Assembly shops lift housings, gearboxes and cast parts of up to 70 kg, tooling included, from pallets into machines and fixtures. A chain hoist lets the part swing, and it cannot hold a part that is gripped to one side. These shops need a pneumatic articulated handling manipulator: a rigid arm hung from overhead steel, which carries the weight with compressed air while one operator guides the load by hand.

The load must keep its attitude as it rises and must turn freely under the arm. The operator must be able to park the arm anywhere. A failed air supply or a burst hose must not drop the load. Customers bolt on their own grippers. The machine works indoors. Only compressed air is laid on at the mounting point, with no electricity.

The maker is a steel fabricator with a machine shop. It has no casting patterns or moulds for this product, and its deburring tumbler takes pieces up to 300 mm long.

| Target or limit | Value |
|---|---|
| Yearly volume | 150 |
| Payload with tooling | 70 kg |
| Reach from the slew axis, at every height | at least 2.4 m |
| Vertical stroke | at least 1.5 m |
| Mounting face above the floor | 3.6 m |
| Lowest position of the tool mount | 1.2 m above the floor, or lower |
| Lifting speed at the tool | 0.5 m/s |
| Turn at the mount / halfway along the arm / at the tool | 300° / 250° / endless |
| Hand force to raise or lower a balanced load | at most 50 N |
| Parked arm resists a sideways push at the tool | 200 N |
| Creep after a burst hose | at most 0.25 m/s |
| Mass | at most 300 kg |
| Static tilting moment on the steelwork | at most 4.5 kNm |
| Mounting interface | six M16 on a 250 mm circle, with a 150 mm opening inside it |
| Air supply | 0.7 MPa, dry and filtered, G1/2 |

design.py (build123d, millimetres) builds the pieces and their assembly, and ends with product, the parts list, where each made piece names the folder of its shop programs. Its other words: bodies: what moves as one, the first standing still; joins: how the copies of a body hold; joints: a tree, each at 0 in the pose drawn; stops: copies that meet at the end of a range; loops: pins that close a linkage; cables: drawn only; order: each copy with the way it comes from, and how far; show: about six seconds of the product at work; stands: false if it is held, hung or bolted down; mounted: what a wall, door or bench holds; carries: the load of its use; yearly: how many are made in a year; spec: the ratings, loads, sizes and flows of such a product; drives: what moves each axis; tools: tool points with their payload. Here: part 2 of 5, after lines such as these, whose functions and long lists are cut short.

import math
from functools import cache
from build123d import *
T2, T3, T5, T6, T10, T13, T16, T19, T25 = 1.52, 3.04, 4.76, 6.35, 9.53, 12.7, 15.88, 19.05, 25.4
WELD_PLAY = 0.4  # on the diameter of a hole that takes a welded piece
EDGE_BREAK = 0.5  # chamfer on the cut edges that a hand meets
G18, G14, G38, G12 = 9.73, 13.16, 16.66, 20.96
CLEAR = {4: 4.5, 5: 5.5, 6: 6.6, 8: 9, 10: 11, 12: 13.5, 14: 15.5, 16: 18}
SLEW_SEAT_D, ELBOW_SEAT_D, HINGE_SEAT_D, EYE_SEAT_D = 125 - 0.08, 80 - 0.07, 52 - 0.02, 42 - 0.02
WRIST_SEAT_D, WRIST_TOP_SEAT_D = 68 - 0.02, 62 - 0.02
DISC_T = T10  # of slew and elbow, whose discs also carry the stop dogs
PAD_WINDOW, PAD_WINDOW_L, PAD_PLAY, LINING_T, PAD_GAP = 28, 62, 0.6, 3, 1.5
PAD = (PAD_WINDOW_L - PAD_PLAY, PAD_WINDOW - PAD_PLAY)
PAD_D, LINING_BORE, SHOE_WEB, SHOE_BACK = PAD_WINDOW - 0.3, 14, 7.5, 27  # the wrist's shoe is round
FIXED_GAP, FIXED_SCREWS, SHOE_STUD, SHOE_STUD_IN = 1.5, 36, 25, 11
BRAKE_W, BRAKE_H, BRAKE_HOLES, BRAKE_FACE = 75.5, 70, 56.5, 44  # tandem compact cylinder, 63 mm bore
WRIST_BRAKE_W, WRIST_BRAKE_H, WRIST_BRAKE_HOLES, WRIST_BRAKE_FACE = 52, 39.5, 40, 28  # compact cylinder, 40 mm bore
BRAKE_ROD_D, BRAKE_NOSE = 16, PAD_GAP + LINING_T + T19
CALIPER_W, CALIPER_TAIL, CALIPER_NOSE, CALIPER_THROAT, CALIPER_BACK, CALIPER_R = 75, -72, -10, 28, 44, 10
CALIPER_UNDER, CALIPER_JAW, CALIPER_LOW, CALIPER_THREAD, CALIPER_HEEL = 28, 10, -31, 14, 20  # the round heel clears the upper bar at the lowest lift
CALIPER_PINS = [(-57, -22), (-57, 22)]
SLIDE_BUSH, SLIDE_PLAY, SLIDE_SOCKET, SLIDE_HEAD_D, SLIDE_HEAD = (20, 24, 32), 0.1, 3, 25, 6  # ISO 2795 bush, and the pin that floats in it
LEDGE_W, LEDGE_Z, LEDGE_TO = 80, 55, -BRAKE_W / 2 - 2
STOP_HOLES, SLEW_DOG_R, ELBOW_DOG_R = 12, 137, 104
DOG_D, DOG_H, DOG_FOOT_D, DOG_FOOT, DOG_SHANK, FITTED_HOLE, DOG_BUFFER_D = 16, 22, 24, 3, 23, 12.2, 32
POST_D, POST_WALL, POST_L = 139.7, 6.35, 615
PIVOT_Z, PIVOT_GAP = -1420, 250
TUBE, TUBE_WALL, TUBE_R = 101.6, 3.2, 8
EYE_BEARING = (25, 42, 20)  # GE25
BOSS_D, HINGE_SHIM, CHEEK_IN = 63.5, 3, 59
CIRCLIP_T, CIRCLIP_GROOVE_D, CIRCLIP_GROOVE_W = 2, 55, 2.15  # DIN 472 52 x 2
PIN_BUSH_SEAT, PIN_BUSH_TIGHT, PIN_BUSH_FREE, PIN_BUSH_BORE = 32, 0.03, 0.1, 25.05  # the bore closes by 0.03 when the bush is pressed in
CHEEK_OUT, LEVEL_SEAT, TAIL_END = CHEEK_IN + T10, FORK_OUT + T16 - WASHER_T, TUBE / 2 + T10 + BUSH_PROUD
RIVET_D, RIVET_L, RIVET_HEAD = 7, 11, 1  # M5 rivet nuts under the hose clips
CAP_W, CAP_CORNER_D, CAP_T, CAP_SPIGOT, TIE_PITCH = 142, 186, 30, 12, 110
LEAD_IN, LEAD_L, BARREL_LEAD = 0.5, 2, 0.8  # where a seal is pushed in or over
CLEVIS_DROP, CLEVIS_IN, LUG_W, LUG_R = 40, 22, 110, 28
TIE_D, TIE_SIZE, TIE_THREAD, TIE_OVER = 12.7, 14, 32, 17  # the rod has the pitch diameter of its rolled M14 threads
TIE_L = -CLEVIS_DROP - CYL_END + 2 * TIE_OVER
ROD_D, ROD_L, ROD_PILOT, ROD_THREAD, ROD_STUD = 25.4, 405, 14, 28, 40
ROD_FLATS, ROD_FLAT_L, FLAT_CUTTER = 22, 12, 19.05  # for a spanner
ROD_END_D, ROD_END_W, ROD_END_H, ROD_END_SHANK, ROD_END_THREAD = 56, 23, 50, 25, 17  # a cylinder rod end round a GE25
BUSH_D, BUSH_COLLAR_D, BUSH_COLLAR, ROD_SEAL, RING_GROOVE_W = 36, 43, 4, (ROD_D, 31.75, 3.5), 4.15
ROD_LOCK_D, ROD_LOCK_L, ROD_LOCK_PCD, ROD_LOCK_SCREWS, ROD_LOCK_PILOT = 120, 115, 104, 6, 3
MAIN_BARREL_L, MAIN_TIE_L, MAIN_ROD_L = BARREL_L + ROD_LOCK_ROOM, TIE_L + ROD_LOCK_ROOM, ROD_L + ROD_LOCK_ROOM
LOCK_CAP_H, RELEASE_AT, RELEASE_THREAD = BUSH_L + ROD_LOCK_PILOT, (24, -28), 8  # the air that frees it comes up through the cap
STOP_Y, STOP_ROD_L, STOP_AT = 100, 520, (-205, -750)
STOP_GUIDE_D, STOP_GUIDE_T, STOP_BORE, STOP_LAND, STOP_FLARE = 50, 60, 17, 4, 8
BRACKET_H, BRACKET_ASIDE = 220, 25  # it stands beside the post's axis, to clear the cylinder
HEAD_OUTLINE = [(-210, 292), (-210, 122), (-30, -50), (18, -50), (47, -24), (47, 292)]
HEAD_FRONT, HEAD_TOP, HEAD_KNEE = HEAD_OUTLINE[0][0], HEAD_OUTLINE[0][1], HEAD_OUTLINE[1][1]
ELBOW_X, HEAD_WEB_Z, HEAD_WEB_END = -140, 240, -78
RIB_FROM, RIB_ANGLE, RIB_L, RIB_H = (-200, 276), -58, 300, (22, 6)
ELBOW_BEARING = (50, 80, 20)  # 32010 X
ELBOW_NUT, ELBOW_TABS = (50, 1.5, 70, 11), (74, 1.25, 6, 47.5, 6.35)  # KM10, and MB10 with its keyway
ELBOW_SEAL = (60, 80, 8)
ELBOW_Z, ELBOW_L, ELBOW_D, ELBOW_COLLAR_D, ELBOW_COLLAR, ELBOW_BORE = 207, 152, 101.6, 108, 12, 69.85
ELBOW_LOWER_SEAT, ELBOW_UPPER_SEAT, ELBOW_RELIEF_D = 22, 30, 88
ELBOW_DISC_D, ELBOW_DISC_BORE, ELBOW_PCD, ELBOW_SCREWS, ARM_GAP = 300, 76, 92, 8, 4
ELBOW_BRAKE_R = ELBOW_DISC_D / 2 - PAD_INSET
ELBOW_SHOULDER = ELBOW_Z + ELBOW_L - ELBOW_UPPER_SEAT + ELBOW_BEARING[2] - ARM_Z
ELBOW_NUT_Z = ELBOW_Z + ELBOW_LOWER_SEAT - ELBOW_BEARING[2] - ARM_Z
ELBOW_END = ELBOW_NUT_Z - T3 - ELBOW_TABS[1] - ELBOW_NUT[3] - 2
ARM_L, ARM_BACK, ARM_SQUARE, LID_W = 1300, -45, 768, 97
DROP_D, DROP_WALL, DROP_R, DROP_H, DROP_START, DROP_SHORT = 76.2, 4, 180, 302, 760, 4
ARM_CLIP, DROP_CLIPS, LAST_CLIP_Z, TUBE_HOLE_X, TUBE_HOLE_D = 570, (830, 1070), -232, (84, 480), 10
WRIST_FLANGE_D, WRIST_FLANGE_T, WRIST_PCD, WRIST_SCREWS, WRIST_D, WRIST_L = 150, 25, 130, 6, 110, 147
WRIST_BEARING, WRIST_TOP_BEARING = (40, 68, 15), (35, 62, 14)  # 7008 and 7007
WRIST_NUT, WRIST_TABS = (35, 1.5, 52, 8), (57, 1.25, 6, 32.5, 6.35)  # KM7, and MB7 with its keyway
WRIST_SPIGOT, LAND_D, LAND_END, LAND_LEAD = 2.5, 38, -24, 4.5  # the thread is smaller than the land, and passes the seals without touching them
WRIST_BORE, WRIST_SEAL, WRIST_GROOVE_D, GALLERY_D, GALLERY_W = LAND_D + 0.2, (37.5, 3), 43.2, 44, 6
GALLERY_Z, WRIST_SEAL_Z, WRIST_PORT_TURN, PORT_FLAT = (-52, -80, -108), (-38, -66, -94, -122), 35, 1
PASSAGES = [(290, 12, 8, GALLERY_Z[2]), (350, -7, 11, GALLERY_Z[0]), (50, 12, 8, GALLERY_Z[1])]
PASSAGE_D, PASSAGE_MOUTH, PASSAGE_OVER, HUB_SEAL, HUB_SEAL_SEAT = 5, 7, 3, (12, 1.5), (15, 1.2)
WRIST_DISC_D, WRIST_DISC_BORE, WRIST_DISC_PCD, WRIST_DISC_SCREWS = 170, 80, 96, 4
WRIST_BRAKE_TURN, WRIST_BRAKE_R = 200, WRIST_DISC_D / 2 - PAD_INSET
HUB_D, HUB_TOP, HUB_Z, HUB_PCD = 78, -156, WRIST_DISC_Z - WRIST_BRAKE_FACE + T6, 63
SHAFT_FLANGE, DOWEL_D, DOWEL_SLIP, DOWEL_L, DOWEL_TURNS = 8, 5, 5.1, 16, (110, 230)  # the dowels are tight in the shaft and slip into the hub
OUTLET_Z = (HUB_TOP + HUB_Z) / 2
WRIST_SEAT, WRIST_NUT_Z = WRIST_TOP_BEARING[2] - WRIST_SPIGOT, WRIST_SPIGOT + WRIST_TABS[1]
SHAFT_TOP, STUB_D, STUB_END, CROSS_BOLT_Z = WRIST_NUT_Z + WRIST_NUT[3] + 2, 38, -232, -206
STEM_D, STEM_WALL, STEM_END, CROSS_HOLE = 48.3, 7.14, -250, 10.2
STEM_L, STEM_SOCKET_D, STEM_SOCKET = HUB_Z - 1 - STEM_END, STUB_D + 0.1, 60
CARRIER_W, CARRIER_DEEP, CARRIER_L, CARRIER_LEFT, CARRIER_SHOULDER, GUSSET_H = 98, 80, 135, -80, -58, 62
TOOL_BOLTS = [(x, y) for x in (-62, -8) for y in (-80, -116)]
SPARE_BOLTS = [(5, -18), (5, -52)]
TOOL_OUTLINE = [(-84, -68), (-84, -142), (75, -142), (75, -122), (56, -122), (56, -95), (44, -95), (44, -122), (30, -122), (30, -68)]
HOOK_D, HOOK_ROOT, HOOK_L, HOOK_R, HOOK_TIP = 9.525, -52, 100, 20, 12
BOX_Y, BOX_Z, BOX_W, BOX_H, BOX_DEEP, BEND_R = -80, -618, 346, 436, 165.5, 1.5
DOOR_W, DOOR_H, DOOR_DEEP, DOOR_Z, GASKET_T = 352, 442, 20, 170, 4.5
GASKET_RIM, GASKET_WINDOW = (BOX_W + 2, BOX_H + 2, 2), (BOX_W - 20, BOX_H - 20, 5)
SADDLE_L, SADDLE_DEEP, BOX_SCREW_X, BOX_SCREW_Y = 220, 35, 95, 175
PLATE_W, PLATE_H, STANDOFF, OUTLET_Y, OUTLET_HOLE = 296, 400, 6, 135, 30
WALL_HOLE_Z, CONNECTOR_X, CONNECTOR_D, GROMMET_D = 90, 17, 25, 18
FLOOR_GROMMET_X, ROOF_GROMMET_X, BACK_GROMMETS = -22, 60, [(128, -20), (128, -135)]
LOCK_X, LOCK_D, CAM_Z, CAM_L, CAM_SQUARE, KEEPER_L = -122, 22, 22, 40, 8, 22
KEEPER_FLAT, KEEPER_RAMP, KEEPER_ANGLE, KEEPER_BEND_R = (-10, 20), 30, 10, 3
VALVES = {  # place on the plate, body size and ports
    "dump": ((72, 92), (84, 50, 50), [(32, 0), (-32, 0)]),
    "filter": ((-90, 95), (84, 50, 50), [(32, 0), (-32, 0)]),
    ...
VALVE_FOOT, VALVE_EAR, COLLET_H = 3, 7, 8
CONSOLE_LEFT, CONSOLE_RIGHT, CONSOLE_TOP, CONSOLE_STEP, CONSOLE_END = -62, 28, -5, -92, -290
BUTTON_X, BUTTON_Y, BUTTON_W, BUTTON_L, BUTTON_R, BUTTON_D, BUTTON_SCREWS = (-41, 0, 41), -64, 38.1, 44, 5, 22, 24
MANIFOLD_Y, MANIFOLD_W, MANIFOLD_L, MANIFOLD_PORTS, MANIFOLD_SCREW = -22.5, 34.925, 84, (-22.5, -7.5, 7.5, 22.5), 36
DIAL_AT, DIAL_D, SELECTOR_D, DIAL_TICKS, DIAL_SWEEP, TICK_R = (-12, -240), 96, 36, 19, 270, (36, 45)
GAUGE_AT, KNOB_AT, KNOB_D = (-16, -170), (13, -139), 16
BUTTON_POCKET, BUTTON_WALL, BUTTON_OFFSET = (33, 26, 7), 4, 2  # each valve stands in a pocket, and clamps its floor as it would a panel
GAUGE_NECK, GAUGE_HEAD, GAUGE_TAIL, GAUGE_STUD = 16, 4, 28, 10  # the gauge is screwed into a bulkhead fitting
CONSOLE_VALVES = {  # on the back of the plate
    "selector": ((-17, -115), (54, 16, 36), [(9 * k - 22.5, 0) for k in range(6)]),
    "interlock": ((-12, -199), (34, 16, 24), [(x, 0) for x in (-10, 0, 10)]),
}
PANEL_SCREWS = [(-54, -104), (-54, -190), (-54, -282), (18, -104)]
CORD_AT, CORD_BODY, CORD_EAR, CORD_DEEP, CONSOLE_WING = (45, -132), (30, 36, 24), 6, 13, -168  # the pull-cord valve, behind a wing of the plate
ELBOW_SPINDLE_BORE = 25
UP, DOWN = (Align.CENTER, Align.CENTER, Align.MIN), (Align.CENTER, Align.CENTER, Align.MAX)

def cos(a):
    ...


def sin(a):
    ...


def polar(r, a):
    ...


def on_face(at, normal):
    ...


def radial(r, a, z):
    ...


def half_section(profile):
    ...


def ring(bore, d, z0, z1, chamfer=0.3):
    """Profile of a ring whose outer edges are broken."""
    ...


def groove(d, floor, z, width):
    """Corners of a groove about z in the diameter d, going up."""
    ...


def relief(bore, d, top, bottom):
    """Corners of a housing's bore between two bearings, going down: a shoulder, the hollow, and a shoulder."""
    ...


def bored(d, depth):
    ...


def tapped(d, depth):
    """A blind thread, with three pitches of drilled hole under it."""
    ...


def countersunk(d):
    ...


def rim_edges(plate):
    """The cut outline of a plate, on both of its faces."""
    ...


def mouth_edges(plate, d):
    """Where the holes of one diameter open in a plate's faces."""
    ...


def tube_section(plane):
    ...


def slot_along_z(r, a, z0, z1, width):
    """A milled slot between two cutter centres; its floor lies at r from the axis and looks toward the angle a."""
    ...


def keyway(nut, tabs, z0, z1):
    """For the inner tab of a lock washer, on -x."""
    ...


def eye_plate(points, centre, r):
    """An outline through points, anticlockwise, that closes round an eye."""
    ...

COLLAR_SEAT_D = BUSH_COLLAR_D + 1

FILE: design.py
def piston_rod(length):
    with BuildPart() as p:
        revolve(half_section([(0, 0), (ROD_D - 2 * LEAD_IN, 0), (ROD_D, LEAD_L), (ROD_D, length - LEAD_L), (ROD_D - 2 * LEAD_IN, length), (0, length)]), Axis.Z)
        with Locations((0, 0, length)):
            tapped(12, ROD_THREAD)
        with Locations(on_face((0, 0, 0), (0, 0, -1))):
            tapped(16, ROD_THREAD)
        with BuildSketch(Plane.YZ):  # the flats run out in the cutter's radius, which leads the seals on
            with GridLocations(ROD_FLATS + FLAT_CUTTER, 0, 2, 1):
                SlotCenterToCenter(2 * ROD_FLAT_L, FLAT_CUTTER, rotation=90)
        extrude(amount=ROD_D, both=True, mode=Mode.SUBTRACT)
    return p.part


def make_piston_rod():
    return piston_rod(ROD_L)


def make_main_piston_rod():
    return piston_rod(MAIN_ROD_L)


def tie_rod(length):
    with BuildPart() as p:
        Cylinder(TIE_D / 2, length, align=UP)
        with Locations((0, 0, 0), (0, 0, length - TIE_THREAD)):
            Cylinder(TIE_SIZE / 2, TIE_THREAD, align=UP)
    return p.part


def make_tie_rod():
    return tie_rod(TIE_L)


def make_main_tie_rod():
    return tie_rod(MAIN_TIE_L)


def make_clevis_plate():
    with BuildPart() as p:
        with BuildSketch():
            RectangleRounded(CAP_W, CAP_W, 15)
        extrude(amount=T10)
        with GridLocations(TIE_PITCH, TIE_PITCH, 2, 2):
            Hole(TIE_SIZE / 2)
    return p.part


def make_clevis_lug():
    with BuildPart() as p:
        extrude(eye_plate([(-LUG_W / 2, 5 - CLEVIS_DROP), (-LUG_W / 2, -CLEVIS_DROP), (LUG_W / 2, -CLEVIS_DROP), (LUG_W / 2, 5 - CLEVIS_DROP)], (0, 0), LUG_R), amount=T10)
        Hole(PIN_BUSH_SEAT / 2)
    return p.part


STOP_MOUTH = STOP_BORE + (STOP_GUIDE_T - STOP_LAND) * sin(STOP_FLARE) / cos(STOP_FLARE)
STOP_GUIDE = [(STOP_MOUTH, -STOP_GUIDE_T / 2), (STOP_GUIDE_D, -STOP_GUIDE_T / 2, 1), (STOP_GUIDE_D, STOP_GUIDE_T / 2, 1), (STOP_MOUTH, STOP_GUIDE_T / 2),
              (STOP_BORE, STOP_LAND / 2), (STOP_BORE, -STOP_LAND / 2)]
GUIDE_REACH = math.hypot(STOP_AT[0], STOP_Y)
BRACKET_TURN = math.degrees(math.atan2(-STOP_Y, -STOP_AT[0]) + math.asin(BRACKET_ASIDE / GUIDE_REACH))
BRACKET_ROOT = math.sqrt(GUIDE_REACH ** 2 - BRACKET_ASIDE ** 2) - math.sqrt((POST_D / 2) ** 2 - (BRACKET_ASIDE - T10 / 2) ** 2)


def make_stop_guide():
    """Its bore flares both ways, for the rod tilts by 7 degrees on its way."""
    with BuildPart() as p:
        revolve(half_section(STOP_GUIDE), Axis.Z)
    return p.part


def make_stop_bracket():
    """The origin is the middle of the guide, and +x points to the post."""
    with BuildPart() as p:
        with BuildSketch():
            tip, low = STOP_GUIDE_D / 2, 2 - STOP_GUIDE_T / 2
            Polygon((tip, low), (BRACKET_ROOT, low), (BRACKET_ROOT, low + BRACKET_H), (BRACKET_ROOT - 15, low + BRACKET_H), (tip, -low), align=None)
        extrude(amount=T10)
    return p.part


# ---------------------------------------------------------------- elbow head
def make_head_plate():
    with BuildPart() as p:
        with BuildSketch() as outline:
            Polygon(*HEAD_OUTLINE, align=None)
            fillet([v for v in outline.vertices() if v.X > ELBOW_X], 20)
        extrude(amount=T10)
        chamfer(rim_edges(p), EDGE_BREAK)
        with Locations((0, 0), (0, PIVOT_GAP)):
            Hole(PIN_BUSH_SEAT / 2)
    return p.part


def make_head_rib():
    with BuildPart() as p:
        with BuildSketch():
            Polygon((0, 0), (RIB_L, 0), (RIB_L, RIB_H[1]), (20, RIB_H[0]), (0, RIB_H[1]), align=None)
        extrude(amount=T10)
    return p.part


def make_head_top():
    with BuildPart() as p:
        with BuildSketch():
            RectangleRounded(2 * (ELBOW_X - HEAD_FRONT), 2 * CHEEK_OUT, 3)
        extrude(amount=T10)
        Hole((ELBOW_D + WELD_PLAY) / 2)
    return p.part


def make_head_web():
    with BuildPart() as p:
        with BuildSketch():
            with Locations((HEAD_FRONT + T6 - ELBOW_X, 0)):
                Rectangle(HEAD_WEB_END - HEAD_FRONT - T6, 2 * CHEEK_IN, align=(Align.MIN, Align.CENTER))
        extrude(amount=T6)
        Hole((ELBOW_D + WELD_PLAY) / 2)
    return p.part


def make_head_front():
    with BuildPart() as p:
        with BuildSketch():
            Rectangle(HEAD_TOP - HEAD_KNEE, 2 * CHEEK_IN)
        extrude(amount=T6)
    return p.part


ELBOW_HOUSING = [
    (ELBOW_SEAT_D, 0, 1), (ELBOW_D, 0, 1), (ELBOW_D, ELBOW_L - ELBOW_COLLAR - 3), (ELBOW_COLLAR_D, ELBOW_L - ELBOW_COLLAR), (ELBOW_COLLAR_D, ELBOW_L, 0.5), (ELBOW_SEAT_D, ELBOW_L, 1),
    (ELBOW_SEAT_D, ELBOW_L - ELBOW_UPPER_SEAT), *relief(ELBOW_BORE, ELBOW_RELIEF_D, ELBOW_L - ELBOW_UPPER_SEAT, ELBOW_LOWER_SEAT), (ELBOW_SEAT_D, ELBOW_LOWER_SEAT)]


def make_elbow_housing():
    with BuildPart() as p:
        revolve(half_section(ELBOW_HOUSING), Axis.Z)
        with Locations((0, 0, ELBOW_L)), PolarLocations(ELBOW_PCD / 2, ELBOW_SCREWS):
            tapped(6, 13)
    return p.part


def make_elbow_disc():
    with BuildPart() as p:
        with BuildSketch():
            Circle(ELBOW_DISC_D / 2)
        extrude(amount=DISC_T)
        chamfer(rim_edges(p), EDGE_BREAK)
        Hole(ELBOW_DISC_BORE / 2)
        with PolarLocations(ELBOW_DOG_R, STOP_HOLES):
            Hole(FITTED_HOLE / 2)
        chamfer(mouth_edges(p, FITTED_HOLE), EDGE_BREAK)
        with Locations((0, 0, DISC_T)), PolarLocations(ELBOW_PCD / 2, ELBOW_SCREWS):
            countersunk(6)
    return p.part


# ---------------------------------------------------------------- second arm
ELBOW_SPINDLE = [
    (0, ELBOW_END), (ELBOW_BEARING[0], ELBOW_END, 1.2), *groove(ELBOW_BEARING[0], ELBOW_BEARING[0] - 2.4, ELBOW_NUT_Z + 1, 4.15), (ELBOW_BEARING[0], ELBOW_SHOULDER),
    (ELBOW_SEAL[0], ELBOW_SHOULDER, 1), (ELBOW_SEAL[0], TUBE / 2 + 4, 1), (0, TUBE / 2 + 4)]


def make_elbow_spindle():
    with BuildPart() as p:
        revolve(half_section(ELBOW_SPINDLE), Axis.Z)
        extrude(keyway(ELBOW_NUT, ELBOW_TABS, ELBOW_NUT_Z - T3 / 2, ELBOW_END), amount=10, mode=Mode.SUBTRACT)
        with Locations((0, 0, TUBE / 2 + 4)):
            bored(ELBOW_SPINDLE_BORE, TUBE / 2 + 4 - ELBOW_END)
    return p.part


TUBE_HOLES = [on_face((TUBE_HOLE_X[0], -TUBE / 2, 0), (0, -1, 0)), on_face((TUBE_HOLE_X[1], 0, -TUBE / 2), (0, 0, -1))]


def make_second_arm():
    with BuildPart() as p:
        extrude(tube_section(Plane.YZ.offset(ARM_BACK)), amount=ARM_SQUARE - ARM_BACK)
        Hole((ELBOW_SEAL[0] + WELD_PLAY) / 2)
        with Locations(*TUBE_HOLES):
            bored(TUBE_HOLE_D, 2 * TUBE_WALL)  # the brake's tube goes in and comes out
        with Locations(on_face((ARM_CLIP, 0, -TUBE / 2), (0, 0, -1))):
            bored(RIVET_D, 2 * TUBE_WALL)
    return p.part


def make_arm_back():
    with BuildPart() as p:
        with BuildSketch():
            RectangleRounded(LID_W, LID_W, TUBE_R - 2)
        extrude(amount=T6)
    return p.part


LEDGE_FROM = T6 - ARM_BACK - ELBOW_BRAKE_R


def make_brake_ledge():
    with BuildPart() as p:
        with BuildSketch() as outline:
            with Locations((LEDGE_FROM, 0)):
                Rectangle(LEDGE_TO - LEDGE_FROM, LEDGE_W, align=(Align.MIN, Align.CENTER))
            fillet(outline.vertices().group_by(Axis.X)[-1], 6)
        extrude(amount=T25)
        with Locations(*CALIPER_PINS):
            Hole(SLIDE_BUSH[1] / 2)
    return p.part


def make_arm_nose():
    with BuildPart() as p:
        with BuildSketch():
            RectangleRounded(TUBE, TUBE, TUBE_R)
        extrude(amount=T16)
        Hole((DROP_D + WELD_PLAY) / 2)
    return p.part


DROP_CLIP_FACES = [*[Pos(x, 0, -DROP_D / 2) * Rot(180, 0, 0) for x in DROP_CLIPS], Location(Plane((ARM_L, DROP_D / 2, LAST_CLIP_Z), x_dir=(0, 0, -1), z_dir=(0, 1, 0)))]


def make_drop_tube():
    with BuildPart() as p:
        with BuildLine(Plane.XZ) as path:
            FilletPolyline((DROP_START, 0), (ARM_L, 0), (ARM_L, DROP_SHORT - DROP_H), radius=DROP_R)
        with BuildSketch(Plane.YZ.offset(DROP_START)):
            Circle(DROP_D / 2)
            Circle(DROP_D / 2 - DROP_WALL, mode=Mode.SUBTRACT)
        sweep(path=path.wire())
        with Locations(*DROP_CLIP_FACES):
            bored(RIVET_D, 2 * DROP_WALL)
    return p.part


def make_drop_flange():
    with BuildPart() as p:
        with BuildSketch():
            Circle(WRIST_FLANGE_D / 2)
        extrude(amount=T13)
        Hole((DROP_D + WELD_PLAY) / 2)
        with PolarLocations(WRIST_PCD / 2, WRIST_SCREWS):
            Hole(8 / 2)
    return p.part


# ---------------------------------------------------------------- wrist
WRIST_GROOVES = sorted([(z, WRIST_GROOVE_D, RING_GROOVE_W) for z in WRIST_SEAL_Z] + [(z, GALLERY_D, GALLERY_W) for z in GALLERY_Z])
WRIST_RELIEF_D, WRIST_TOP_RELIEF_D, WRIST_LOW_SEAT, WRIST_BORE_END = 58, 53, WRIST_BEARING[2] - WRIST_L, -30
WRIST_BODY = [
    (WRIST_TOP_SEAT_D, WRIST_SPIGOT, 0.8), (DROP_D, WRIST_SPIGOT, 0.5), (DROP_D, 0), (WRIST_FLANGE_D, 0, 0.5), (WRIST_FLANGE_D, -WRIST_FLANGE_T, 1), (WRIST_D, -WRIST_FLANGE_T),
    (WRIST_D, -WRIST_L, 1), (WRIST_SEAT_D, -WRIST_L, 0.8), (WRIST_SEAT_D, WRIST_LOW_SEAT), (WRIST_RELIEF_D, WRIST_LOW_SEAT), (WRIST_RELIEF_D, WRIST_LOW_SEAT + 2),
    (WRIST_BORE, WRIST_LOW_SEAT + 2, 0.5), *[c for z, d, w in WRIST_GROOVES for c in groove(WRIST_BORE, d, z, w)],
    (WRIST_BORE, WRIST_BORE_END, 0.5), (WRIST_TOP_RELIEF_D, WRIST_BORE_END), (WRIST_TOP_RELIEF_D, -WRIST_SEAT), (WRIST_TOP_SEAT_D, -WRIST_SEAT)]
INLET_R, OUTLET_R = WRIST_D / 2 - PORT_FLAT, HUB_D / 2 - PORT_FLAT  # the fittings seal on milled flats
WRIST_PORTS = [radial(INLET_R, WRIST_PORT_TURN, z) for z in GALLERY_Z]


def make_wrist_body():
    with BuildPart() as p:
        revolve(half_section(WRIST_BODY), Axis.Z)
        extrude(slot_along_z(INLET_R, WRIST_PORT_TURN, GALLERY_Z[0], GALLERY_Z[-1], FLAT_CUTTER), amount=PORT_FLAT, mode=Mode.SUBTRACT)
        with PolarLocations(WRIST_PCD / 2, WRIST_SCREWS):
            bored(CLEAR[8], WRIST_FLANGE_T)
        with Locations(*WRIST_PORTS):
            tapped(G18, 10)  # G1/8
            bored(PASSAGE_D, INLET_R - WRIST_BORE / 2)
        with Locations(on_face((0, 0, -WRIST_L), (0, 0, -1))), PolarLocations(WRIST_DISC_PCD / 2, WRIST_DISC_SCREWS):
            tapped(5, 14)
    return p.part


WRIST_UNDERCUT = 2.5
WRIST_SHAFT = [
    (0, HUB_TOP), (HUB_D, HUB_TOP, 0.5), (HUB_D, HUB_TOP + SHAFT_FLANGE, 0.5), (48, HUB_TOP + SHAFT_FLANGE), (48, -WRIST_L), (WRIST_BEARING[0], -WRIST_L),
    (WRIST_BEARING[0], WRIST_LOW_SEAT), (LAND_D, WRIST_LOW_SEAT + 1.7), (LAND_D, LAND_END), (WRIST_NUT[0], LAND_END + LAND_LEAD),
    *groove(WRIST_NUT[0], WRIST_NUT[0] - 2.4, WRIST_SPIGOT - WRIST_UNDERCUT / 2, WRIST_UNDERCUT), (WRIST_NUT[0], SHAFT_TOP, 1.2), (0, SHAFT_TOP)]
WRIST_HUB = [(0, STUB_END), (STUB_D, STUB_END, 1.5), (STUB_D, HUB_Z), (HUB_D, HUB_Z, 0.5), (HUB_D, HUB_TOP, 0.5), (0, HUB_TOP)]
PASSAGE_ENDS = [Pos(*polar(r, a), HUB_TOP) for a, r, _, _ in PASSAGES]
RISERS = [(end * Rot(180, 0, 0), d, z - HUB_TOP + PASSAGE_OVER) for end, (_, _, d, z) in zip(PASSAGE_ENDS, PASSAGES)]  # place, diameter and depth
CROSS_HOLES = [(radial(LAND_D / 2, a + 180 * (r < 0), z), LAND_D / 2 - abs(r)) for a, r, _, z in PASSAGES]
OUTLETS = [(radial(OUTLET_R, a, OUTLET_Z), OUTLET_R - r + 1) for a, r, _, _ in PASSAGES]
HUB_SCREWS = [polar(HUB_PCD / 2, WRIST_BRAKE_TURN + 60 * k) for k in range(6)]
DOWELS = [polar(HUB_PCD / 2, a) for a in DOWEL_TURNS]


def make_wrist_shaft():
    with BuildPart() as p:
        revolve(half_section(WRIST_SHAFT), Axis.Z)
        extrude(keyway(WRIST_NUT, WRIST_TABS, WRIST_SPIGOT, SHAFT_TOP), amount=10, mode=Mode.SUBTRACT)
        for place, d, depth in RISERS:
            with Locations(place):
                bored(d, depth)
        for place, depth in CROSS_HOLES:  # countersunk, to spare the seals
            with Locations(place):
                CounterSinkHole(PASSAGE_D / 2, PASSAGE_MOUTH / 2, depth, counter_sink_angle=90)
        with Locations((0, 0, HUB_TOP)), Locations(*HUB_SCREWS):
            Hole(6 / 2)
        with Locations((0, 0, HUB_TOP)), Locations(*DOWELS):
            Hole(DOWEL_D / 2)
    return p.part


def make_wrist_hub():
    with BuildPart() as p:
        revolve(half_section(WRIST_HUB), Axis.Z)
        for place, depth in OUTLETS:
            with Locations(place):
                Box(HUB_D / 2, HUB_D / 2, PORT_FLAT, align=UP, mode=Mode.SUBTRACT)
                tapped(G18, 9)  # G1/8
                bored(PASSAGE_D, depth)
        with Locations(*PASSAGE_ENDS):
            bored(*HUB_SEAL_SEAT)
            bored(PASSAGE_D, HUB_TOP - OUTLET_Z + PASSAGE_OVER)
        with Locations((0, 0, HUB_TOP)), Locations(*HUB_SCREWS):
            Hole(CLEAR[6] / 2)
        with Locations((0, 0, HUB_TOP)), Locations(*DOWELS):
            Hole(DOWEL_SLIP / 2)
        with Locations(on_face((0, 0, CROSS_BOLT_Z), (0, -1, 0))):
            Hole(CROSS_HOLE / 2)
    return p.part


def make_wrist_disc():
    with BuildPart() as p:
        with BuildSketch():
            Circle(WRIST_DISC_D / 2)
        extrude(amount=T5)
        Hole(WRIST_DISC_BORE / 2)
        with Locations((0, 0, T5)), PolarLocations(WRIST_DISC_PCD / 2, WRIST_DISC_SCREWS):
            countersunk(5)
    return p.part


def make_wrist_brake_arm():
    with BuildPart() as p:
        with BuildSketch() as outline:
            Circle(HUB_D / 2 + 2)
            Rectangle(WRIST_BRAKE_R + WRIST_BRAKE_W / 2, WRIST_BRAKE_W, align=(Align.MIN, Align.CENTER))
            fillet(outline.vertices().group_by(Axis.X)[-1], 5)
        extrude(amount=T6)
        Hole(STEM_D / 2 + 0.4)
        with PolarLocations(HUB_PCD / 2, len(HUB_SCREWS)):
            Hole(CLEAR[6] / 2)
        with Locations((WRIST_BRAKE_R, 0)):
            Hole(PAD_WINDOW / 2)
            with GridLocations(WRIST_BRAKE_HOLES, WRIST_BRAKE_HOLES, 2, 2):
                Hole(5 / 2)
    return p.part


# ---------------------------------------------------------------- brakes
FIXED_BACK = -DISC_T - FIXED_GAP - LINING_T
FIXED_JAW = FIXED_BACK - T6


def make_caliper():
    """z = 0 is the face of the disc that looks toward the cylinder; x points away from the joint's axis. The stop dog passes under its tail."""
    with BuildPart() as p:
        with BuildSketch(Plane.XZ) as outline:
            Polygon((CALIPER_TAIL, BRAKE_FACE), (CALIPER_TAIL, CALIPER_UNDER), (CALIPER_NOSE, CALIPER_UNDER), (CALIPER_NOSE, CALIPER_JAW), (CALIPER_THROAT, CALIPER_JAW),
                    (CALIPER_THROAT, FIXED_JAW), (-PAD_WINDOW / 2, FIXED_JAW), (-PAD_WINDOW / 2, CALIPER_LOW), (CALIPER_BACK, CALIPER_LOW), (CALIPER_BACK, BRAKE_FACE), align=None)
            inner, heel = [(CALIPER_NOSE, CALIPER_UNDER), (CALIPER_THROAT, CALIPER_JAW), (CALIPER_THROAT, FIXED_JAW), (CALIPER_BACK, BRAKE_FACE)], [(CALIPER_BACK, CALIPER_LOW)]
            for points, r in ((inner, CALIPER_R), (heel, CALIPER_HEEL)):
                fillet([outline.vertices().sort_by_distance(point)[0] for point in points], r)
        extrude(amount=CALIPER_W / 2, both=True)
        with GridLocations(0, FIXED_SCREWS, 1, 2):
            Hole(CLEAR[6] / 2)
        with BuildSketch(Plane.XY.offset(BRAKE_FACE)):
            SlotOverall(PAD_WINDOW_L, PAD_WINDOW, rotation=90)
        extrude(amount=-BRAKE_FACE, mode=Mode.SUBTRACT)
        with Locations((0, 0, BRAKE_FACE)):
            with GridLocations(BRAKE_HOLES, BRAKE_HOLES, 2, 2):
                tapped(6, CALIPER_THREAD)
            with Locations(*CALIPER_PINS):
                CounterBoreHole(10 / 2, SLIDE_BUSH[0] / 2, SLIDE_SOCKET)
    return p.part


SLIDE_D, SLIDE_L = SLIDE_BUSH[0] - SLIDE_PLAY, LEDGE_Z + T25 - BRAKE_FACE
CALIPER_PIN = [(CLEAR[10], -SLIDE_SOCKET), (SLIDE_D, -SLIDE_SOCKET, 0.5), (SLIDE_D, SLIDE_L), (SLIDE_HEAD_D, SLIDE_L, 0.3), (SLIDE_HEAD_D, SLIDE_L + SLIDE_HEAD, 0.5),
               (CLEAR[10], SLIDE_L + SLIDE_HEAD)]


def make_caliper_pin():
    with BuildPart() as p:
        revolve(half_section(CALIPER_PIN), Axis.Z)
    return p.part


SHOE_FRONT, SHOE_SEAT, SHOE_RECESS = PAD_GAP + LINING_T, BRAKE_NOSE - SHOE_WEB, BRAKE_ROD_D + 0.5
BRAKE_SHOE = [(LINING_BORE, SHOE_FRONT), (PAD_D, SHOE_FRONT, 0.3), (PAD_D, SHOE_BACK, 0.5), (SHOE_RECESS, SHOE_BACK), (SHOE_RECESS, BRAKE_NOSE), (CLEAR[8], BRAKE_NOSE),
              (CLEAR[8], SHOE_SEAT), (LINING_BORE, SHOE_SEAT)]


def make_brake_shoe():
    with BuildPart() as p:
        revolve(half_section(BRAKE_SHOE), Axis.Z)
    return p.part


def pad(thickness):
    """The outline of a caliper's shoes and linings, which lie along the rim."""
    with BuildPart() as p:
        with BuildSketch():
            SlotOverall(*PAD, rotation=90)
        extrude(amount=thickness)
    return p.part


def make_caliper_shoe():
    with BuildPart() as p:
        add(pad(T19))
        Hole(8 / 2)
    return p.part


def make_fixed_shoe():
    with BuildPart() as p:
        add(pad(T6))
        with GridLocations(0, FIXED_SCREWS, 1, 2):
            Hole(6 / 2)
    return p.part


# ---------------------------------------------------------------- tooling carrier
STEM_BORE = STEM_D - 2 * STEM_WALL
CARRIER_STEM = [(STEM_BORE, 0), (STEM_D, 0), (STEM_D, STEM_L, 0.5), (STEM_SOCKET_D, STEM_L, 1), (STEM_SOCKET_D, STEM_L - STEM_SOCKET), (STEM_BORE, STEM_L - STEM_SOCKET)]


def make_carrier_stem():
    with BuildPart() as p:
        revolve(half_section(CARRIER_STEM), Axis.Z)
        with Locations(on_face((0, 0, CROSS_BOLT_Z - STEM_END), (0, -1, 0))):
            Hole(CROSS_HOLE / 2)
    return p.part


def make_carrier_top():
    with BuildPart() as p:
        with BuildSketch():
            RectangleRounded(CARRIER_W, CARRIER_DEEP, 2)
        extrude(amount=T13)
    return p.part


def make_carrier_web():
    with BuildPart() as p:
        with BuildSketch() as outline:
            Polygon((CARRIER_W / 2, 0), (-CARRIER_W / 2, 0), (-CARRIER_W / 2, CARRIER_SHOULDER), (CARRIER_LEFT, CARRIER_SHOULDER), (CARRIER_LEFT, -CARRIER_L), (25, -CARRIER_L),
                    (CARRIER_W / 2, -GUSSET_H), align=None)
            fillet(outline.vertices().group_by(Axis.Y)[0], 5)
        extrude(amount=T10)
        with Locations(*TOOL_BOLTS, *SPARE_BOLTS):
            Hole(8 / 2)
    return p.part


def make_carrier_gusset():
    with BuildPart() as p:
        with BuildSketch():
            Polygon((0, 0), (0, CARRIER_SHOULDER), (8, CARRIER_SHOULDER), (CARRIER_DEEP - T10 - 2, -6), (CARRIER_DEEP - T10 - 2, 0), align=None)
        extrude(amount=T6)
    return p.part


def make_tool_plate():
    with BuildPart() as p:
        with BuildSketch() as outline:
            Polygon(*TOOL_OUTLINE, align=None)
            fillet(outline.vertices(), 4)
        extrude(amount=T10)
        with Locations(*TOOL_BOLTS):
            Hole(CLEAR[8] / 2)
    return p.part


def make_hose_hook():
    with BuildPart() as p:
        with BuildLine(Plane.XZ) as path:
            FilletPolyline((0, 0), (-HOOK_L - HOOK_R, 0), (-HOOK_L - HOOK_R, HOOK_R + HOOK_TIP), radius=HOOK_R)
        with BuildSketch(Plane.YZ):
            Circle(HOOK_D / 2)
        sweep(path=path.wire())
    return p.part


# ---------------------------------------------------------------- control box
EAR = BEND_R - 0.2  # each wall runs on past its bend, to close the corner


def pan(w, h, deep):
    """A tray of sheet with four walls folded up."""
    out = BEND_R + T2
    with BuildPart() as p:
        for turn, across, along in ((0, w, h), (90, h, w)):
            with BuildSketch(Plane.XZ.rotated((0, 0, turn))) as channel:
                Rectangle(across, deep, align=(Align.CENTER, Align.MIN))
                with Locations((0, T2)):
                    Rectangle(across - 2 * T2, deep, align=(Align.CENTER, Align.MIN), mode=Mode.SUBTRACT)
                fillet(channel.vertices().group_by(Axis.Y)[0], out)
                fillet([v for v in channel.vertices() if abs(v.Y - T2) < 0.01], BEND_R)
            extrude(amount=along / 2 - out, both=True)
            with Locations(Rot(0, 0, turn) * Pos(0, 0, out)), GridLocations(across - T2, 0, 2, 1):
                Box(T2, along - 2 * out + 2 * EAR, deep - out, align=UP)
    return p.part


FLOOR_HOLES = [(CONNECTOR_X, CONNECTOR_D + 0.5), (FLOOR_GROMMET_X, GROMMET_D)]
ROOF_HOLES = [(ROOF_GROMMET_X, GROMMET_D)]
BOX_SCREWS = [(sx * BOX_SCREW_X, sy * BOX_SCREW_Y) for sy in (-1, 1) for sx in (-1, 1)]
BACK_HOLES = [*[(at, CLEAR[6] + 0.4) for at in BOX_SCREWS], ((0, OUTLET_Y), OUTLET_HOLE), *[(at, GROMMET_D) for at in BACK_GROMMETS]]


def make_box():
    with BuildPart() as p:
        add(pan(BOX_W, BOX_H, BOX_DEEP))
        for at, d in BACK_HOLES:
            with Locations(at):
                Hole(d / 2)
        for side, holes in ((-1, FLOOR_HOLES), (1, ROOF_HOLES)):
            for x, d in holes:
                with Locations(on_face((x, side * BOX_H / 2, WALL_HOLE_Z), (0, side, 0))):
                    bored(d, T2)
    return p.part


def make_door():
    with BuildPart() as p:
        add(pan(DOOR_W, DOOR_H, DOOR_DEEP))
        with Locations((LOCK_X, 0)):
            Hole(LOCK_D / 2 + 0.25)
    return p.part


def make_door_gasket():
    with BuildPart() as p:
        with BuildSketch():
            RectangleRounded(*GASKET_RIM)
            RectangleRounded(*GASKET_WINDOW, mode=Mode.SUBTRACT)
        extrude(amount=GASKET_T)
    return p.part


def make_lock_cam():
    with BuildPart() as p:
        with BuildSketch():
            with Locations((10 - CAM_L / 2 - 5, 0)):
                SlotOverall(CAM_L + 10, 20)
            Rectangle(CAM_SQUARE + 0.2, CAM_SQUARE + 0.2, mode=Mode.SUBTRACT)
        extrude(amount=T3)
    return p.part


def make_lock_keeper():
    """The cam comes from -y, where the end is bent up as a ramp that draws the door on to its gasket."""
    with BuildPart() as p:
        with BuildLine(Plane.YZ.offset(KEEPER_L / 2)) as path:
            (knee, end), (along, up) = KEEPER_FLAT, polar(KEEPER_RAMP, KEEPER_ANGLE)
            FilletPolyline((end, T3 / 2), (knee, T3 / 2), (knee - along, T3 / 2 + up), radius=KEEPER_BEND_R + T3 / 2)
        with BuildSketch(Plane.XZ.offset(-end)):
            Rectangle(KEEPER_L, T3, align=Align.MIN)
        sweep(path=path.wire())
        fillet(p.edges().group_by(Axis.X)[-1].filter_by(lambda edge: abs(edge.length - T3) < 0.01 and abs(edge.center().Y - knee) > 1), 8)
    return p.part

def valve_screws(name):
    (x, y), (w, _, _), _ = {**VALVES, **CONSOLE_VALVES}[name]
    return [(x + s * (w / 2 + VALVE_EAR), y) for s in (-1, 1)]


def make_valve_plate():
    with BuildPart() as p:
        with BuildSketch():
            RectangleRounded(PLATE_W, PLATE_H, 8)
        extrude(amount=T6)
        with Locations((0, OUTLET_Y)):
            Hole(OUTLET_HOLE / 2 - 1)
        with Locations(*BACK_GROMMETS):
            Hole(GROMMET_D / 2)
        with Locations(*BOX_SCREWS):
            Hole(CLEAR[6] / 2 + 0.2)
        with Locations(*[at for name in VALVES for at in valve_screws(name)]):
            Hole(5 / 2)
    return p.part


# ---------------------------------------------------------------- console
CONSOLE_HOLES = [(DIAL_AT, SELECTOR_D + 0.5), (KNOB_AT, KNOB_D + 0.5), (GAUGE_AT, GAUGE_NECK + 0.5)]
BUTTON_HOLES = [(x, BUTTON_Y + s * BUTTON_SCREWS / 2) for x in BUTTON_X for s in (-1, 1)]
MANIFOLD_HOLES = [(s * MANIFOLD_SCREW, MANIFOLD_Y) for s in (-1, 1)]
CORD_HOLES = [(CORD_AT[0], CORD_AT[1] + s * (CORD_BODY[1] / 2 + CORD_EAR)) for s in (-1, 1)]
CONSOLE_VALVE_HOLES = [*[at for name in CONSOLE_VALVES for at in valve_screws(name)], *CORD_HOLES]


def make_console_plate():
    with BuildPart() as p:
        with BuildSketch() as outline:
            shoulder, neck = BUTTON_Y + BUTTON_L / 2, MANIFOLD_L / 2 + 2
            Polygon((neck, CONSOLE_TOP), (-neck, CONSOLE_TOP), (CONSOLE_LEFT, shoulder), (CONSOLE_LEFT, CONSOLE_END), (CONSOLE_RIGHT, CONSOLE_END), (CONSOLE_RIGHT, CONSOLE_WING),
                    (-CONSOLE_LEFT, CONSOLE_WING), (-CONSOLE_LEFT, shoulder), align=None)
            fillet(outline.vertices(), 4)
        extrude(amount=T6)
        for at, d in CONSOLE_HOLES:
            with Locations(at):
                Hole(d / 2)
        with Locations(*BUTTON_HOLES):
            Hole(CLEAR[5] / 2)
        with Locations(*MANIFOLD_HOLES, *PANEL_SCREWS, *CONSOLE_VALVE_HOLES):
            Hole(5 / 2)
    return p.part


def make_console_panel():
    with BuildPart() as p:
        with BuildSketch():
            with Locations(((CONSOLE_LEFT + CONSOLE_RIGHT) / 2, (CONSOLE_STEP + CONSOLE_END) / 2)):
                RectangleRounded(CONSOLE_RIGHT - CONSOLE_LEFT, CONSOLE_STEP - CONSOLE_END, 4)
        extrude(amount=T2)
        for at, d in CONSOLE_HOLES:
            with Locations(at):
                Hole(d / 2)
        with Locations(*PANEL_SCREWS):
            Hole(CLEAR[5] / 2)
    return p.part


TICK_TURNS = [90 - DIAL_SWEEP / 2 + k * DIAL_SWEEP / (DIAL_TICKS - 1) for k in range(DIAL_TICKS)]


def make_selector_dial():
    with BuildPart() as p:
        with BuildSketch():
            Circle(DIAL_D / 2)
        extrude(amount=T5)
        Hole(SELECTOR_D / 2 + 0.25)
        with BuildSketch(Plane.XY.offset(T5)):
            with Locations(*[Rot(0, 0, a) * Pos(sum(TICK_R) / 2, 0) for a in TICK_TURNS]):
                Rectangle(TICK_R[1] - TICK_R[0], 0.3)
        extrude(amount=-0.3, mode=Mode.SUBTRACT)
    return p.part


def make_button_housing():
    """The button is at -z, and +y is the back."""
    with BuildPart() as p:
        with BuildSketch():
            RectangleRounded(BUTTON_W, BUTTON_W, BUTTON_R)
        extrude(amount=BUTTON_L / 2, both=True)
        with BuildSketch(Plane.XY.offset(BUTTON_L / 2)):
            with Locations((0, -BUTTON_OFFSET)):
                RectangleRounded(*BUTTON_POCKET)
        extrude(amount=BUTTON_WALL - BUTTON_L, mode=Mode.SUBTRACT)
        with Locations((0, -BUTTON_OFFSET)):
            Hole(BUTTON_D / 2 + 0.25)
        with Locations(*[radial(BUTTON_W / 2, 90, s * BUTTON_SCREWS / 2) for s in (-1, 1)]):
            bored(5, BUTTON_W / 2)
    return p.part


def make_indicator_housing():
    with BuildPart() as p:
        add(make_button_housing())
        with Locations(radial(BUTTON_W / 2, -90, 4)):
            bored(5, BUTTON_W / 2)
    return p.part


def make_console_manifold():
    with BuildPart() as p:
        Box(MANIFOLD_L, MANIFOLD_W, MANIFOLD_W)
        with Locations(*[on_face((x, 0, 0), (0, 1, 0)) for x in MANIFOLD_PORTS]):
            Hole(G18 / 2)  # G1/8
        with GridLocations(2 * MANIFOLD_SCREW, 0, 2, 1):
            Hole(CLEAR[5] / 2)
    return p.part


# ---------------------------------------------------------------- standard parts
KEY = {4: 3, 5: 4, 6: 5, 8: 6, 10: 8, 12: 10, 16: 14}
SPANNER = {6: 10, 8: 13, 10: 16, 12: 18, 14: 21, 16: 24}


def hexagon(across, z):
    with BuildSketch(Plane.XY.offset(z)) as sketch:
        RegularPolygon(across / 2, 6, major_radius=False)
    return sketch.sketch


def shank(d, length):
    return [(0, -length), (d, -length, min(0.6, 0.12 * d))]


@cache
def turned(*profile):
    with BuildPart() as p:
        revolve(half_section(profile), Axis.Z)
    return p.part


@cache
def cap_screw(d, length):
    head = {4: 7, 5: 8.5, 6: 10, 8: 13, 10: 16, 12: 18}[d]
    with BuildPart() as p:
        revolve(half_section([*shank(d, length), (d, 0), (head, 0), (head, d, d / 10), (0, d)]), Axis.Z)
        extrude(hexagon(KEY[d], d), amount=-0.55 * d, mode=Mode.SUBTRACT)
    return p.part


@cache
def countersunk_screw(d, length):
    with BuildPart() as p:
        revolve(half_section([*shank(d, length), (d, -0.62 * d), (2.24 * d, 0), (0, 0)]), Axis.Z)
        extrude(hexagon(KEY[d] - 1, 0), amount=-0.44 * d, mode=Mode.SUBTRACT)
    return p.part


@cache
def button_screw(d, length):
    with BuildPart() as p:
        revolve(half_section([*shank(d, length), (d, 0), (1.9 * d, 0), (1.9 * d, 0.08 * d), (1.5 * d, 0.35 * d), (0.8 * d, 0.55 * d), (0, 0.55 * d)]), Axis.Z)
        extrude(hexagon(KEY[d] - 1, 0.55 * d), amount=-0.33 * d, mode=Mode.SUBTRACT)
    return p.part


def stud(d, length):
    return turned(*shank(d, length), (d, 0, 0.6), (0, 0))


@cache
def hex_bolt(d, length):
    with BuildPart() as p:
        revolve(half_section([*shank(d, length), (d, 0), (0, 0)]), Axis.Z)
        extrude(hexagon(SPANNER[d], 0), amount={8: 5.3, 10: 6.4, 12: 7.5, 16: 10}[d])
    return p.part


@cache
def nut(d, high, collar=0):
    with BuildPart() as p:
        extrude(hexagon(SPANNER[d], 0), amount=high)
        if collar:
            Cylinder(SPANNER[d] / 2 - 0.5, high + collar, align=UP)
        Hole(d / 2)
    return p.part


def make_flange_nut():
    with BuildPart() as p:
        revolve(half_section([(0, 0), (14.2, 0), (14.2, 1.1), (SPANNER[6] - 1, 2.2), (0, 2.2)]), Axis.Z)
        extrude(hexagon(SPANNER[6], 0), amount=STANDOFF)
        Hole(6 / 2)
    return p.part


@cache
def o_ring(bore, cord):
    with BuildPart() as p:
        Torus((bore + cord) / 2, cord / 2)
    return p.part


@cache
def slotted_nut(d, pitch, outside, high):
    """Its chamfered face is z = 0."""
    with BuildPart() as p:
        revolve(half_section([(d, 0), ((d + outside) / 2, 0), (outside, 0.15 * (outside - d)), (outside, high, 0.8), (d, high)]), Axis.Z)
        with PolarLocations(outside / 2, 4):
            Box(6, outside / 11, high, align=UP, mode=Mode.SUBTRACT)
    return p.part


def tab_washer(nut, tabs, ways):
    """Its inner tab lies in the keyway on -x; on +x an outer tab is bent into the slot of the nut above it (1) or below it (-1)."""
    (d, _, across_nut, _), (outside, thick, tab, across, _) = nut, tabs
    face, bent = (d + across_nut) / 2, across_nut - 5 + thick
    rim, root = [0.23 * (diameter - face) for diameter in (outside, bent)]
    with BuildPart() as p:
        revolve(half_section([(d, 0), (face, 0), (outside, rim), (outside, rim + thick), (face, thick), (d, thick)]), Axis.Z)
        with Locations((d / 2 - across, 0)):
            Box(5, tab, thick, align=(Align.MAX, Align.CENTER, Align.MIN))
        with Locations(*[(bent / 2, 0, root + thick / 2 + way * 3) for way in ways]):
            Box(thick, across_nut / 11 - 0.6, 6)
    return p.part


def make_circlip():
    with BuildPart() as p:
        with BuildSketch():
            Circle(CIRCLIP_GROOVE_D / 2)
            Circle(CIRCLIP_GROOVE_D / 2 - 4.5, mode=Mode.SUBTRACT)
            with PolarLocations(CIRCLIP_GROOVE_D / 2 - 4, 2, -17, 68):
                Circle(3.2)
                Circle(1.25, mode=Mode.SUBTRACT)
            Rectangle(CIRCLIP_GROOVE_D, 8, align=(Align.MIN, Align.CENTER), mode=Mode.SUBTRACT)
        extrude(amount=CIRCLIP_T)
    return p.part


def ball_bearing(bore, outside, width):
    race = round(bore + 0.32 * (outside - bore), 1)
    inner = turned((bore, 0, 0.4), (race, 0), *groove(race, race + 4, width / 2, width / 2), (race, width), (bore, width, 0.4))
    return inner, turned(*ring(race + 0.1, outside, 0, width, 0.6), *groove(race + 0.1, race + 4.1, width / 2, width / 2 + 0.1)[::-1])


def taper_bearing(bore, outside, width):
    """Cone with its rollers, and cup; the cone's back face is z = 0."""
    big, small, step = outside - 0.2 * (outside - bore), outside - 0.45 * (outside - bore), 0.24 * width
    rib = bore + 0.4 * (outside - bore)
    cone = turned((bore, 0, 1), (rib, 0), (rib, 2), (big, step), (small, width), (rib, width - 1), (bore, width - 1, 1))
    return cone, turned((big + 0.06, step), (outside, step, 0.5), (outside, width, 1), (small + 0.06, width))


def lip_seal(bore, outside, width):
    return turned((bore, 0), (outside, 0, 0.8), (outside, width, 0.8), (outside - 5, width), (outside - 5, 2.5), (bore + 4, 2.5), (bore + 4, width - 2), (bore, width - 2))


def u_cup(bore, outside, high):
    """A lip seal about z = 0 that opens toward +z; its lips are drawn free, past the faces that they press on."""
    wall, top = (outside - bore) / 2, high / 2
    lip = 0.2 * wall
    return turned((bore + lip / 2, -top), (outside - lip / 2, -top), (outside + lip, top), (outside - 2 * lip, top), (bore + wall, 0), (bore + 2 * lip, top), (bore - lip, top))


# ---------------------------------------------------------------- bought units
BALL_D, ROD_LOCK_SINK = 35.5, 7


def make_eye_ball():
    with BuildPart() as p:
        Sphere(BALL_D / 2)
        Box(BALL_D, BALL_D, EYE_BEARING[2], mode=Mode.INTERSECT)
        Hole(EYE_BEARING[0] / 2)
    return p.part


def make_eye_ring():
    with BuildPart() as p:
        revolve(half_section(ring(28, EYE_BEARING[1], -8, 8, 0.6)), Axis.Z)
        Sphere(BALL_D / 2 + 0.03, mode=Mode.SUBTRACT)
    return p.part


def make_rod_end():
    """The eye's axis is z, and its shank points to +y."""
    with BuildPart() as p:
        Cylinder(ROD_END_D / 2, ROD_END_W)
        with Locations(on_face((0, ROD_END_H, 0), (0, 1, 0))):
            Cylinder(ROD_END_SHANK / 2, ROD_END_H - EYE_BEARING[1] / 2 - 2, align=DOWN)
            bored(16, ROD_END_THREAD)
        with Locations(*[on_face((0, 0, s * ROD_END_W / 2), (0, 0, s)) for s in (-1, 1)]):
            bored(EYE_BEARING[1], ROD_END_W / 2 - 8)
        Sphere(BALL_D / 2 + 0.03, mode=Mode.SUBTRACT)
    return p.part


def make_rod_lock():
    """Drawn with air on, when the rod runs free in it; its springs, piston and collet stay undrawn."""
    bore, pilot, nose = ROD_D + 0.3, COLLAR_SEAT_D - 0.05, 0.5 - ROD_LOCK_PILOT
    with BuildPart() as p:
        revolve(half_section([(bore, nose, 0.5), (pilot, nose, 0.5), (pilot, 0), (ROD_LOCK_D, 0, 0.5), (ROD_LOCK_D, ROD_LOCK_L, 1), (bore, ROD_LOCK_L, 1)]), Axis.Z)
        with Locations((0, 0, ROD_LOCK_L)), PolarLocations(ROD_LOCK_PCD / 2, ROD_LOCK_SCREWS):
            CounterBoreHole(CLEAR[6] / 2, 5.5, ROD_LOCK_SINK)
        with Locations(on_face((*RELEASE_AT, 0), (0, 0, -1))):
            bored(PASSAGE_D, 10)
    return p.part


def make_swivel_stem():
    with BuildPart() as p:
        revolve(half_section([(0, -14), (G12, -14, 1), (G12, 0), (24, 0), (24, 12), (18, 12), (18, 36), (0, 36)]), Axis.Z)
        extrude(hexagon(27, 0), amount=10)
        Hole(5)
    return p.part


def make_swivel_body():
    with BuildPart() as p:
        revolve(half_section([(18.1, 12.05), (40, 12.05, 1), (40, 60, 3), (0, 60), (0, 54), (18.1, 54)]), Axis.Z)
        with Locations(radial(45, 150, 45)):
            Cylinder(13, 32, align=DOWN)
            bored(12, 40)
    return p.part


FITTINGS = {"port": (G38, 12, 22), "inlet": (G18, 6, 13), "wrist": (G18, 8, 13)}  # thread, tube, height of the elbow
DISTRIBUTOR_L, DISTRIBUTOR_PITCH = 30, 9


@cache
def elbow_fitting(thread, tube, high):
    """A push-in elbow; the tube leaves along +x."""
    with BuildPart() as p:
        revolve(half_section([*shank(thread, 0.6 * thread), (thread, 0), (tube + 6, 0), (tube + 6, high + tube / 2 + 3, 2), (0, high + tube / 2 + 3)]), Axis.Z)
        extrude(hexagon(max(thread + 3, tube + 6.5), 0), amount=0.25 * high)
        with Locations(on_face((2 * tube + 2, 0, high), (1, 0, 0))):
            Cylinder(tube / 2 + 2.5, 2 * tube + 2, align=DOWN)
            bored(tube, tube)
            bored(0.6 * tube, 2 * tube + 2)
        with Locations((0, 0, high + 0.35 * tube)):
            bored(0.7 * tube, high + thread + tube)
    return p.part


def straight_fitting(thread, tube):
    return turned((0.6 * tube, -0.6 * thread), (thread, -0.6 * thread, 0.5), (thread, 0), (thread + 4, 0), (thread + 4, 2 * tube, 1.5), (tube, 2 * tube), (tube, tube), (0.6 * tube, tube))


def make_supply_distributor():
    with BuildPart() as p:
        revolve(half_section([*shank(G18, 0.6 * G18), (G18, 0), (G18 + 4, 0), (G18 + 4, 12), (22, 12, 1), (22, DISTRIBUTOR_L, 1), (0, DISTRIBUTOR_L)]), Axis.Z)
        with Locations((0, 0, DISTRIBUTOR_L)), GridLocations(DISTRIBUTOR_PITCH, DISTRIBUTOR_PITCH, 2, 2):
            bored(4, 6)
        with Locations((0, 0, DISTRIBUTOR_L / 2)):
            bored(PASSAGE_D, DISTRIBUTOR_L)
    return p.part


def make_gauge_fitting():
    with BuildPart() as p:
        revolve(half_section([(0, -GAUGE_TAIL), (10, -GAUGE_TAIL, 1), (10, 8 - GAUGE_TAIL), (GAUGE_NECK, 8 - GAUGE_TAIL, 0.8), (GAUGE_NECK, 0), (0, 0)]), Axis.Z)
        extrude(hexagon(22, 0), amount=GAUGE_HEAD)
        Hole(4 / 2)
        with Locations((0, 0, GAUGE_HEAD)):
            bored(G18, GAUGE_STUD + 2)
    return p.part


def make_silencer():
    """Its stem plugs into an elbow."""
    return turned((7, -12), (12, -12, 0.5), (12, 4), (24, 4, 2), (24, 66, 3), (0, 66), (0, 58), (7, 58))


VALVE_OUT, VALVE_RISE, VALVE_REACH = 22, 60, 92
VALVE_MOUTH = Pos(VALVE_RISE, VALVE_REACH, VALVE_OUT) * Rot(-90, 0, 0)


def make_safety_valve():
    """Its banjo bolt is screwed into the cylinder's port; the riser lies along +x, and the body along +y."""
    with BuildPart() as p:
        revolve(half_section([*shank(G38, 10), (G38, 0), (22, 0), (22, VALVE_OUT + 11, 1), (0, VALVE_OUT + 11)]), Axis.Z)
        extrude(hexagon(17, VALVE_OUT + 11), amount=6)
        with Locations(on_face((VALVE_RISE + 10, 0, VALVE_OUT), (1, 0, 0))):
            Cylinder(8.5, VALVE_RISE + 10, align=DOWN)
        with Locations(VALVE_MOUTH):
            Cylinder(8, VALVE_REACH, align=DOWN)
            Cylinder(15, 52, align=DOWN)
            bored(G38, 13)
            bored(8, VALVE_REACH)
        with Locations(on_face((VALVE_RISE + 5, 0, VALVE_OUT), (1, 0, 0))):
            bored(9, VALVE_RISE + 5)
        with Locations((0, 0, VALVE_OUT + 6)):
            bored(10, VALVE_OUT + 16)
    return p.part


def make_drain_valve():
    return turned(*shank(G14, 10), (G14, 0), (19, 0), (19, 14, 1), (8, 14), (8, 20), (16, 20), (16, 27, 1), (0, 27))


BRAKE_PORT = on_face((0, BRAKE_W / 2 + 5, BRAKE_FACE + 15), (0, 1, 0))
WRIST_BRAKE_PORT = on_face((0, WRIST_BRAKE_W / 2 + 5, WRIST_BRAKE_FACE + WRIST_BRAKE_H - 8), (0, 1, 0))


def brake_cylinder(bore, w, h, holes, screw, face, port):
    """Drawn with air on; its springs, and the pistons of its further stages, stay undrawn."""
    with BuildPart() as p:
        with BuildSketch(Plane.XY.offset(face)):
            RectangleRounded(w, w, 5)
            Rectangle(14, port.position.Y, align=(Align.CENTER, Align.MIN))
        extrude(amount=h)
        with Locations((0, 0, face + h)), GridLocations(holes, holes, 2, 2):
            bored(CLEAR[screw], h)
        with Locations(port):
            bored(G18, 8)
        revolve(half_section([(0, face), (BRAKE_ROD_D + 0.1, face), (BRAKE_ROD_D + 0.1, face + 6), (bore, face + 6), (bore, face + 26.05), (0, face + 26.05)]), Axis.Z, mode=Mode.SUBTRACT)
    return p.part
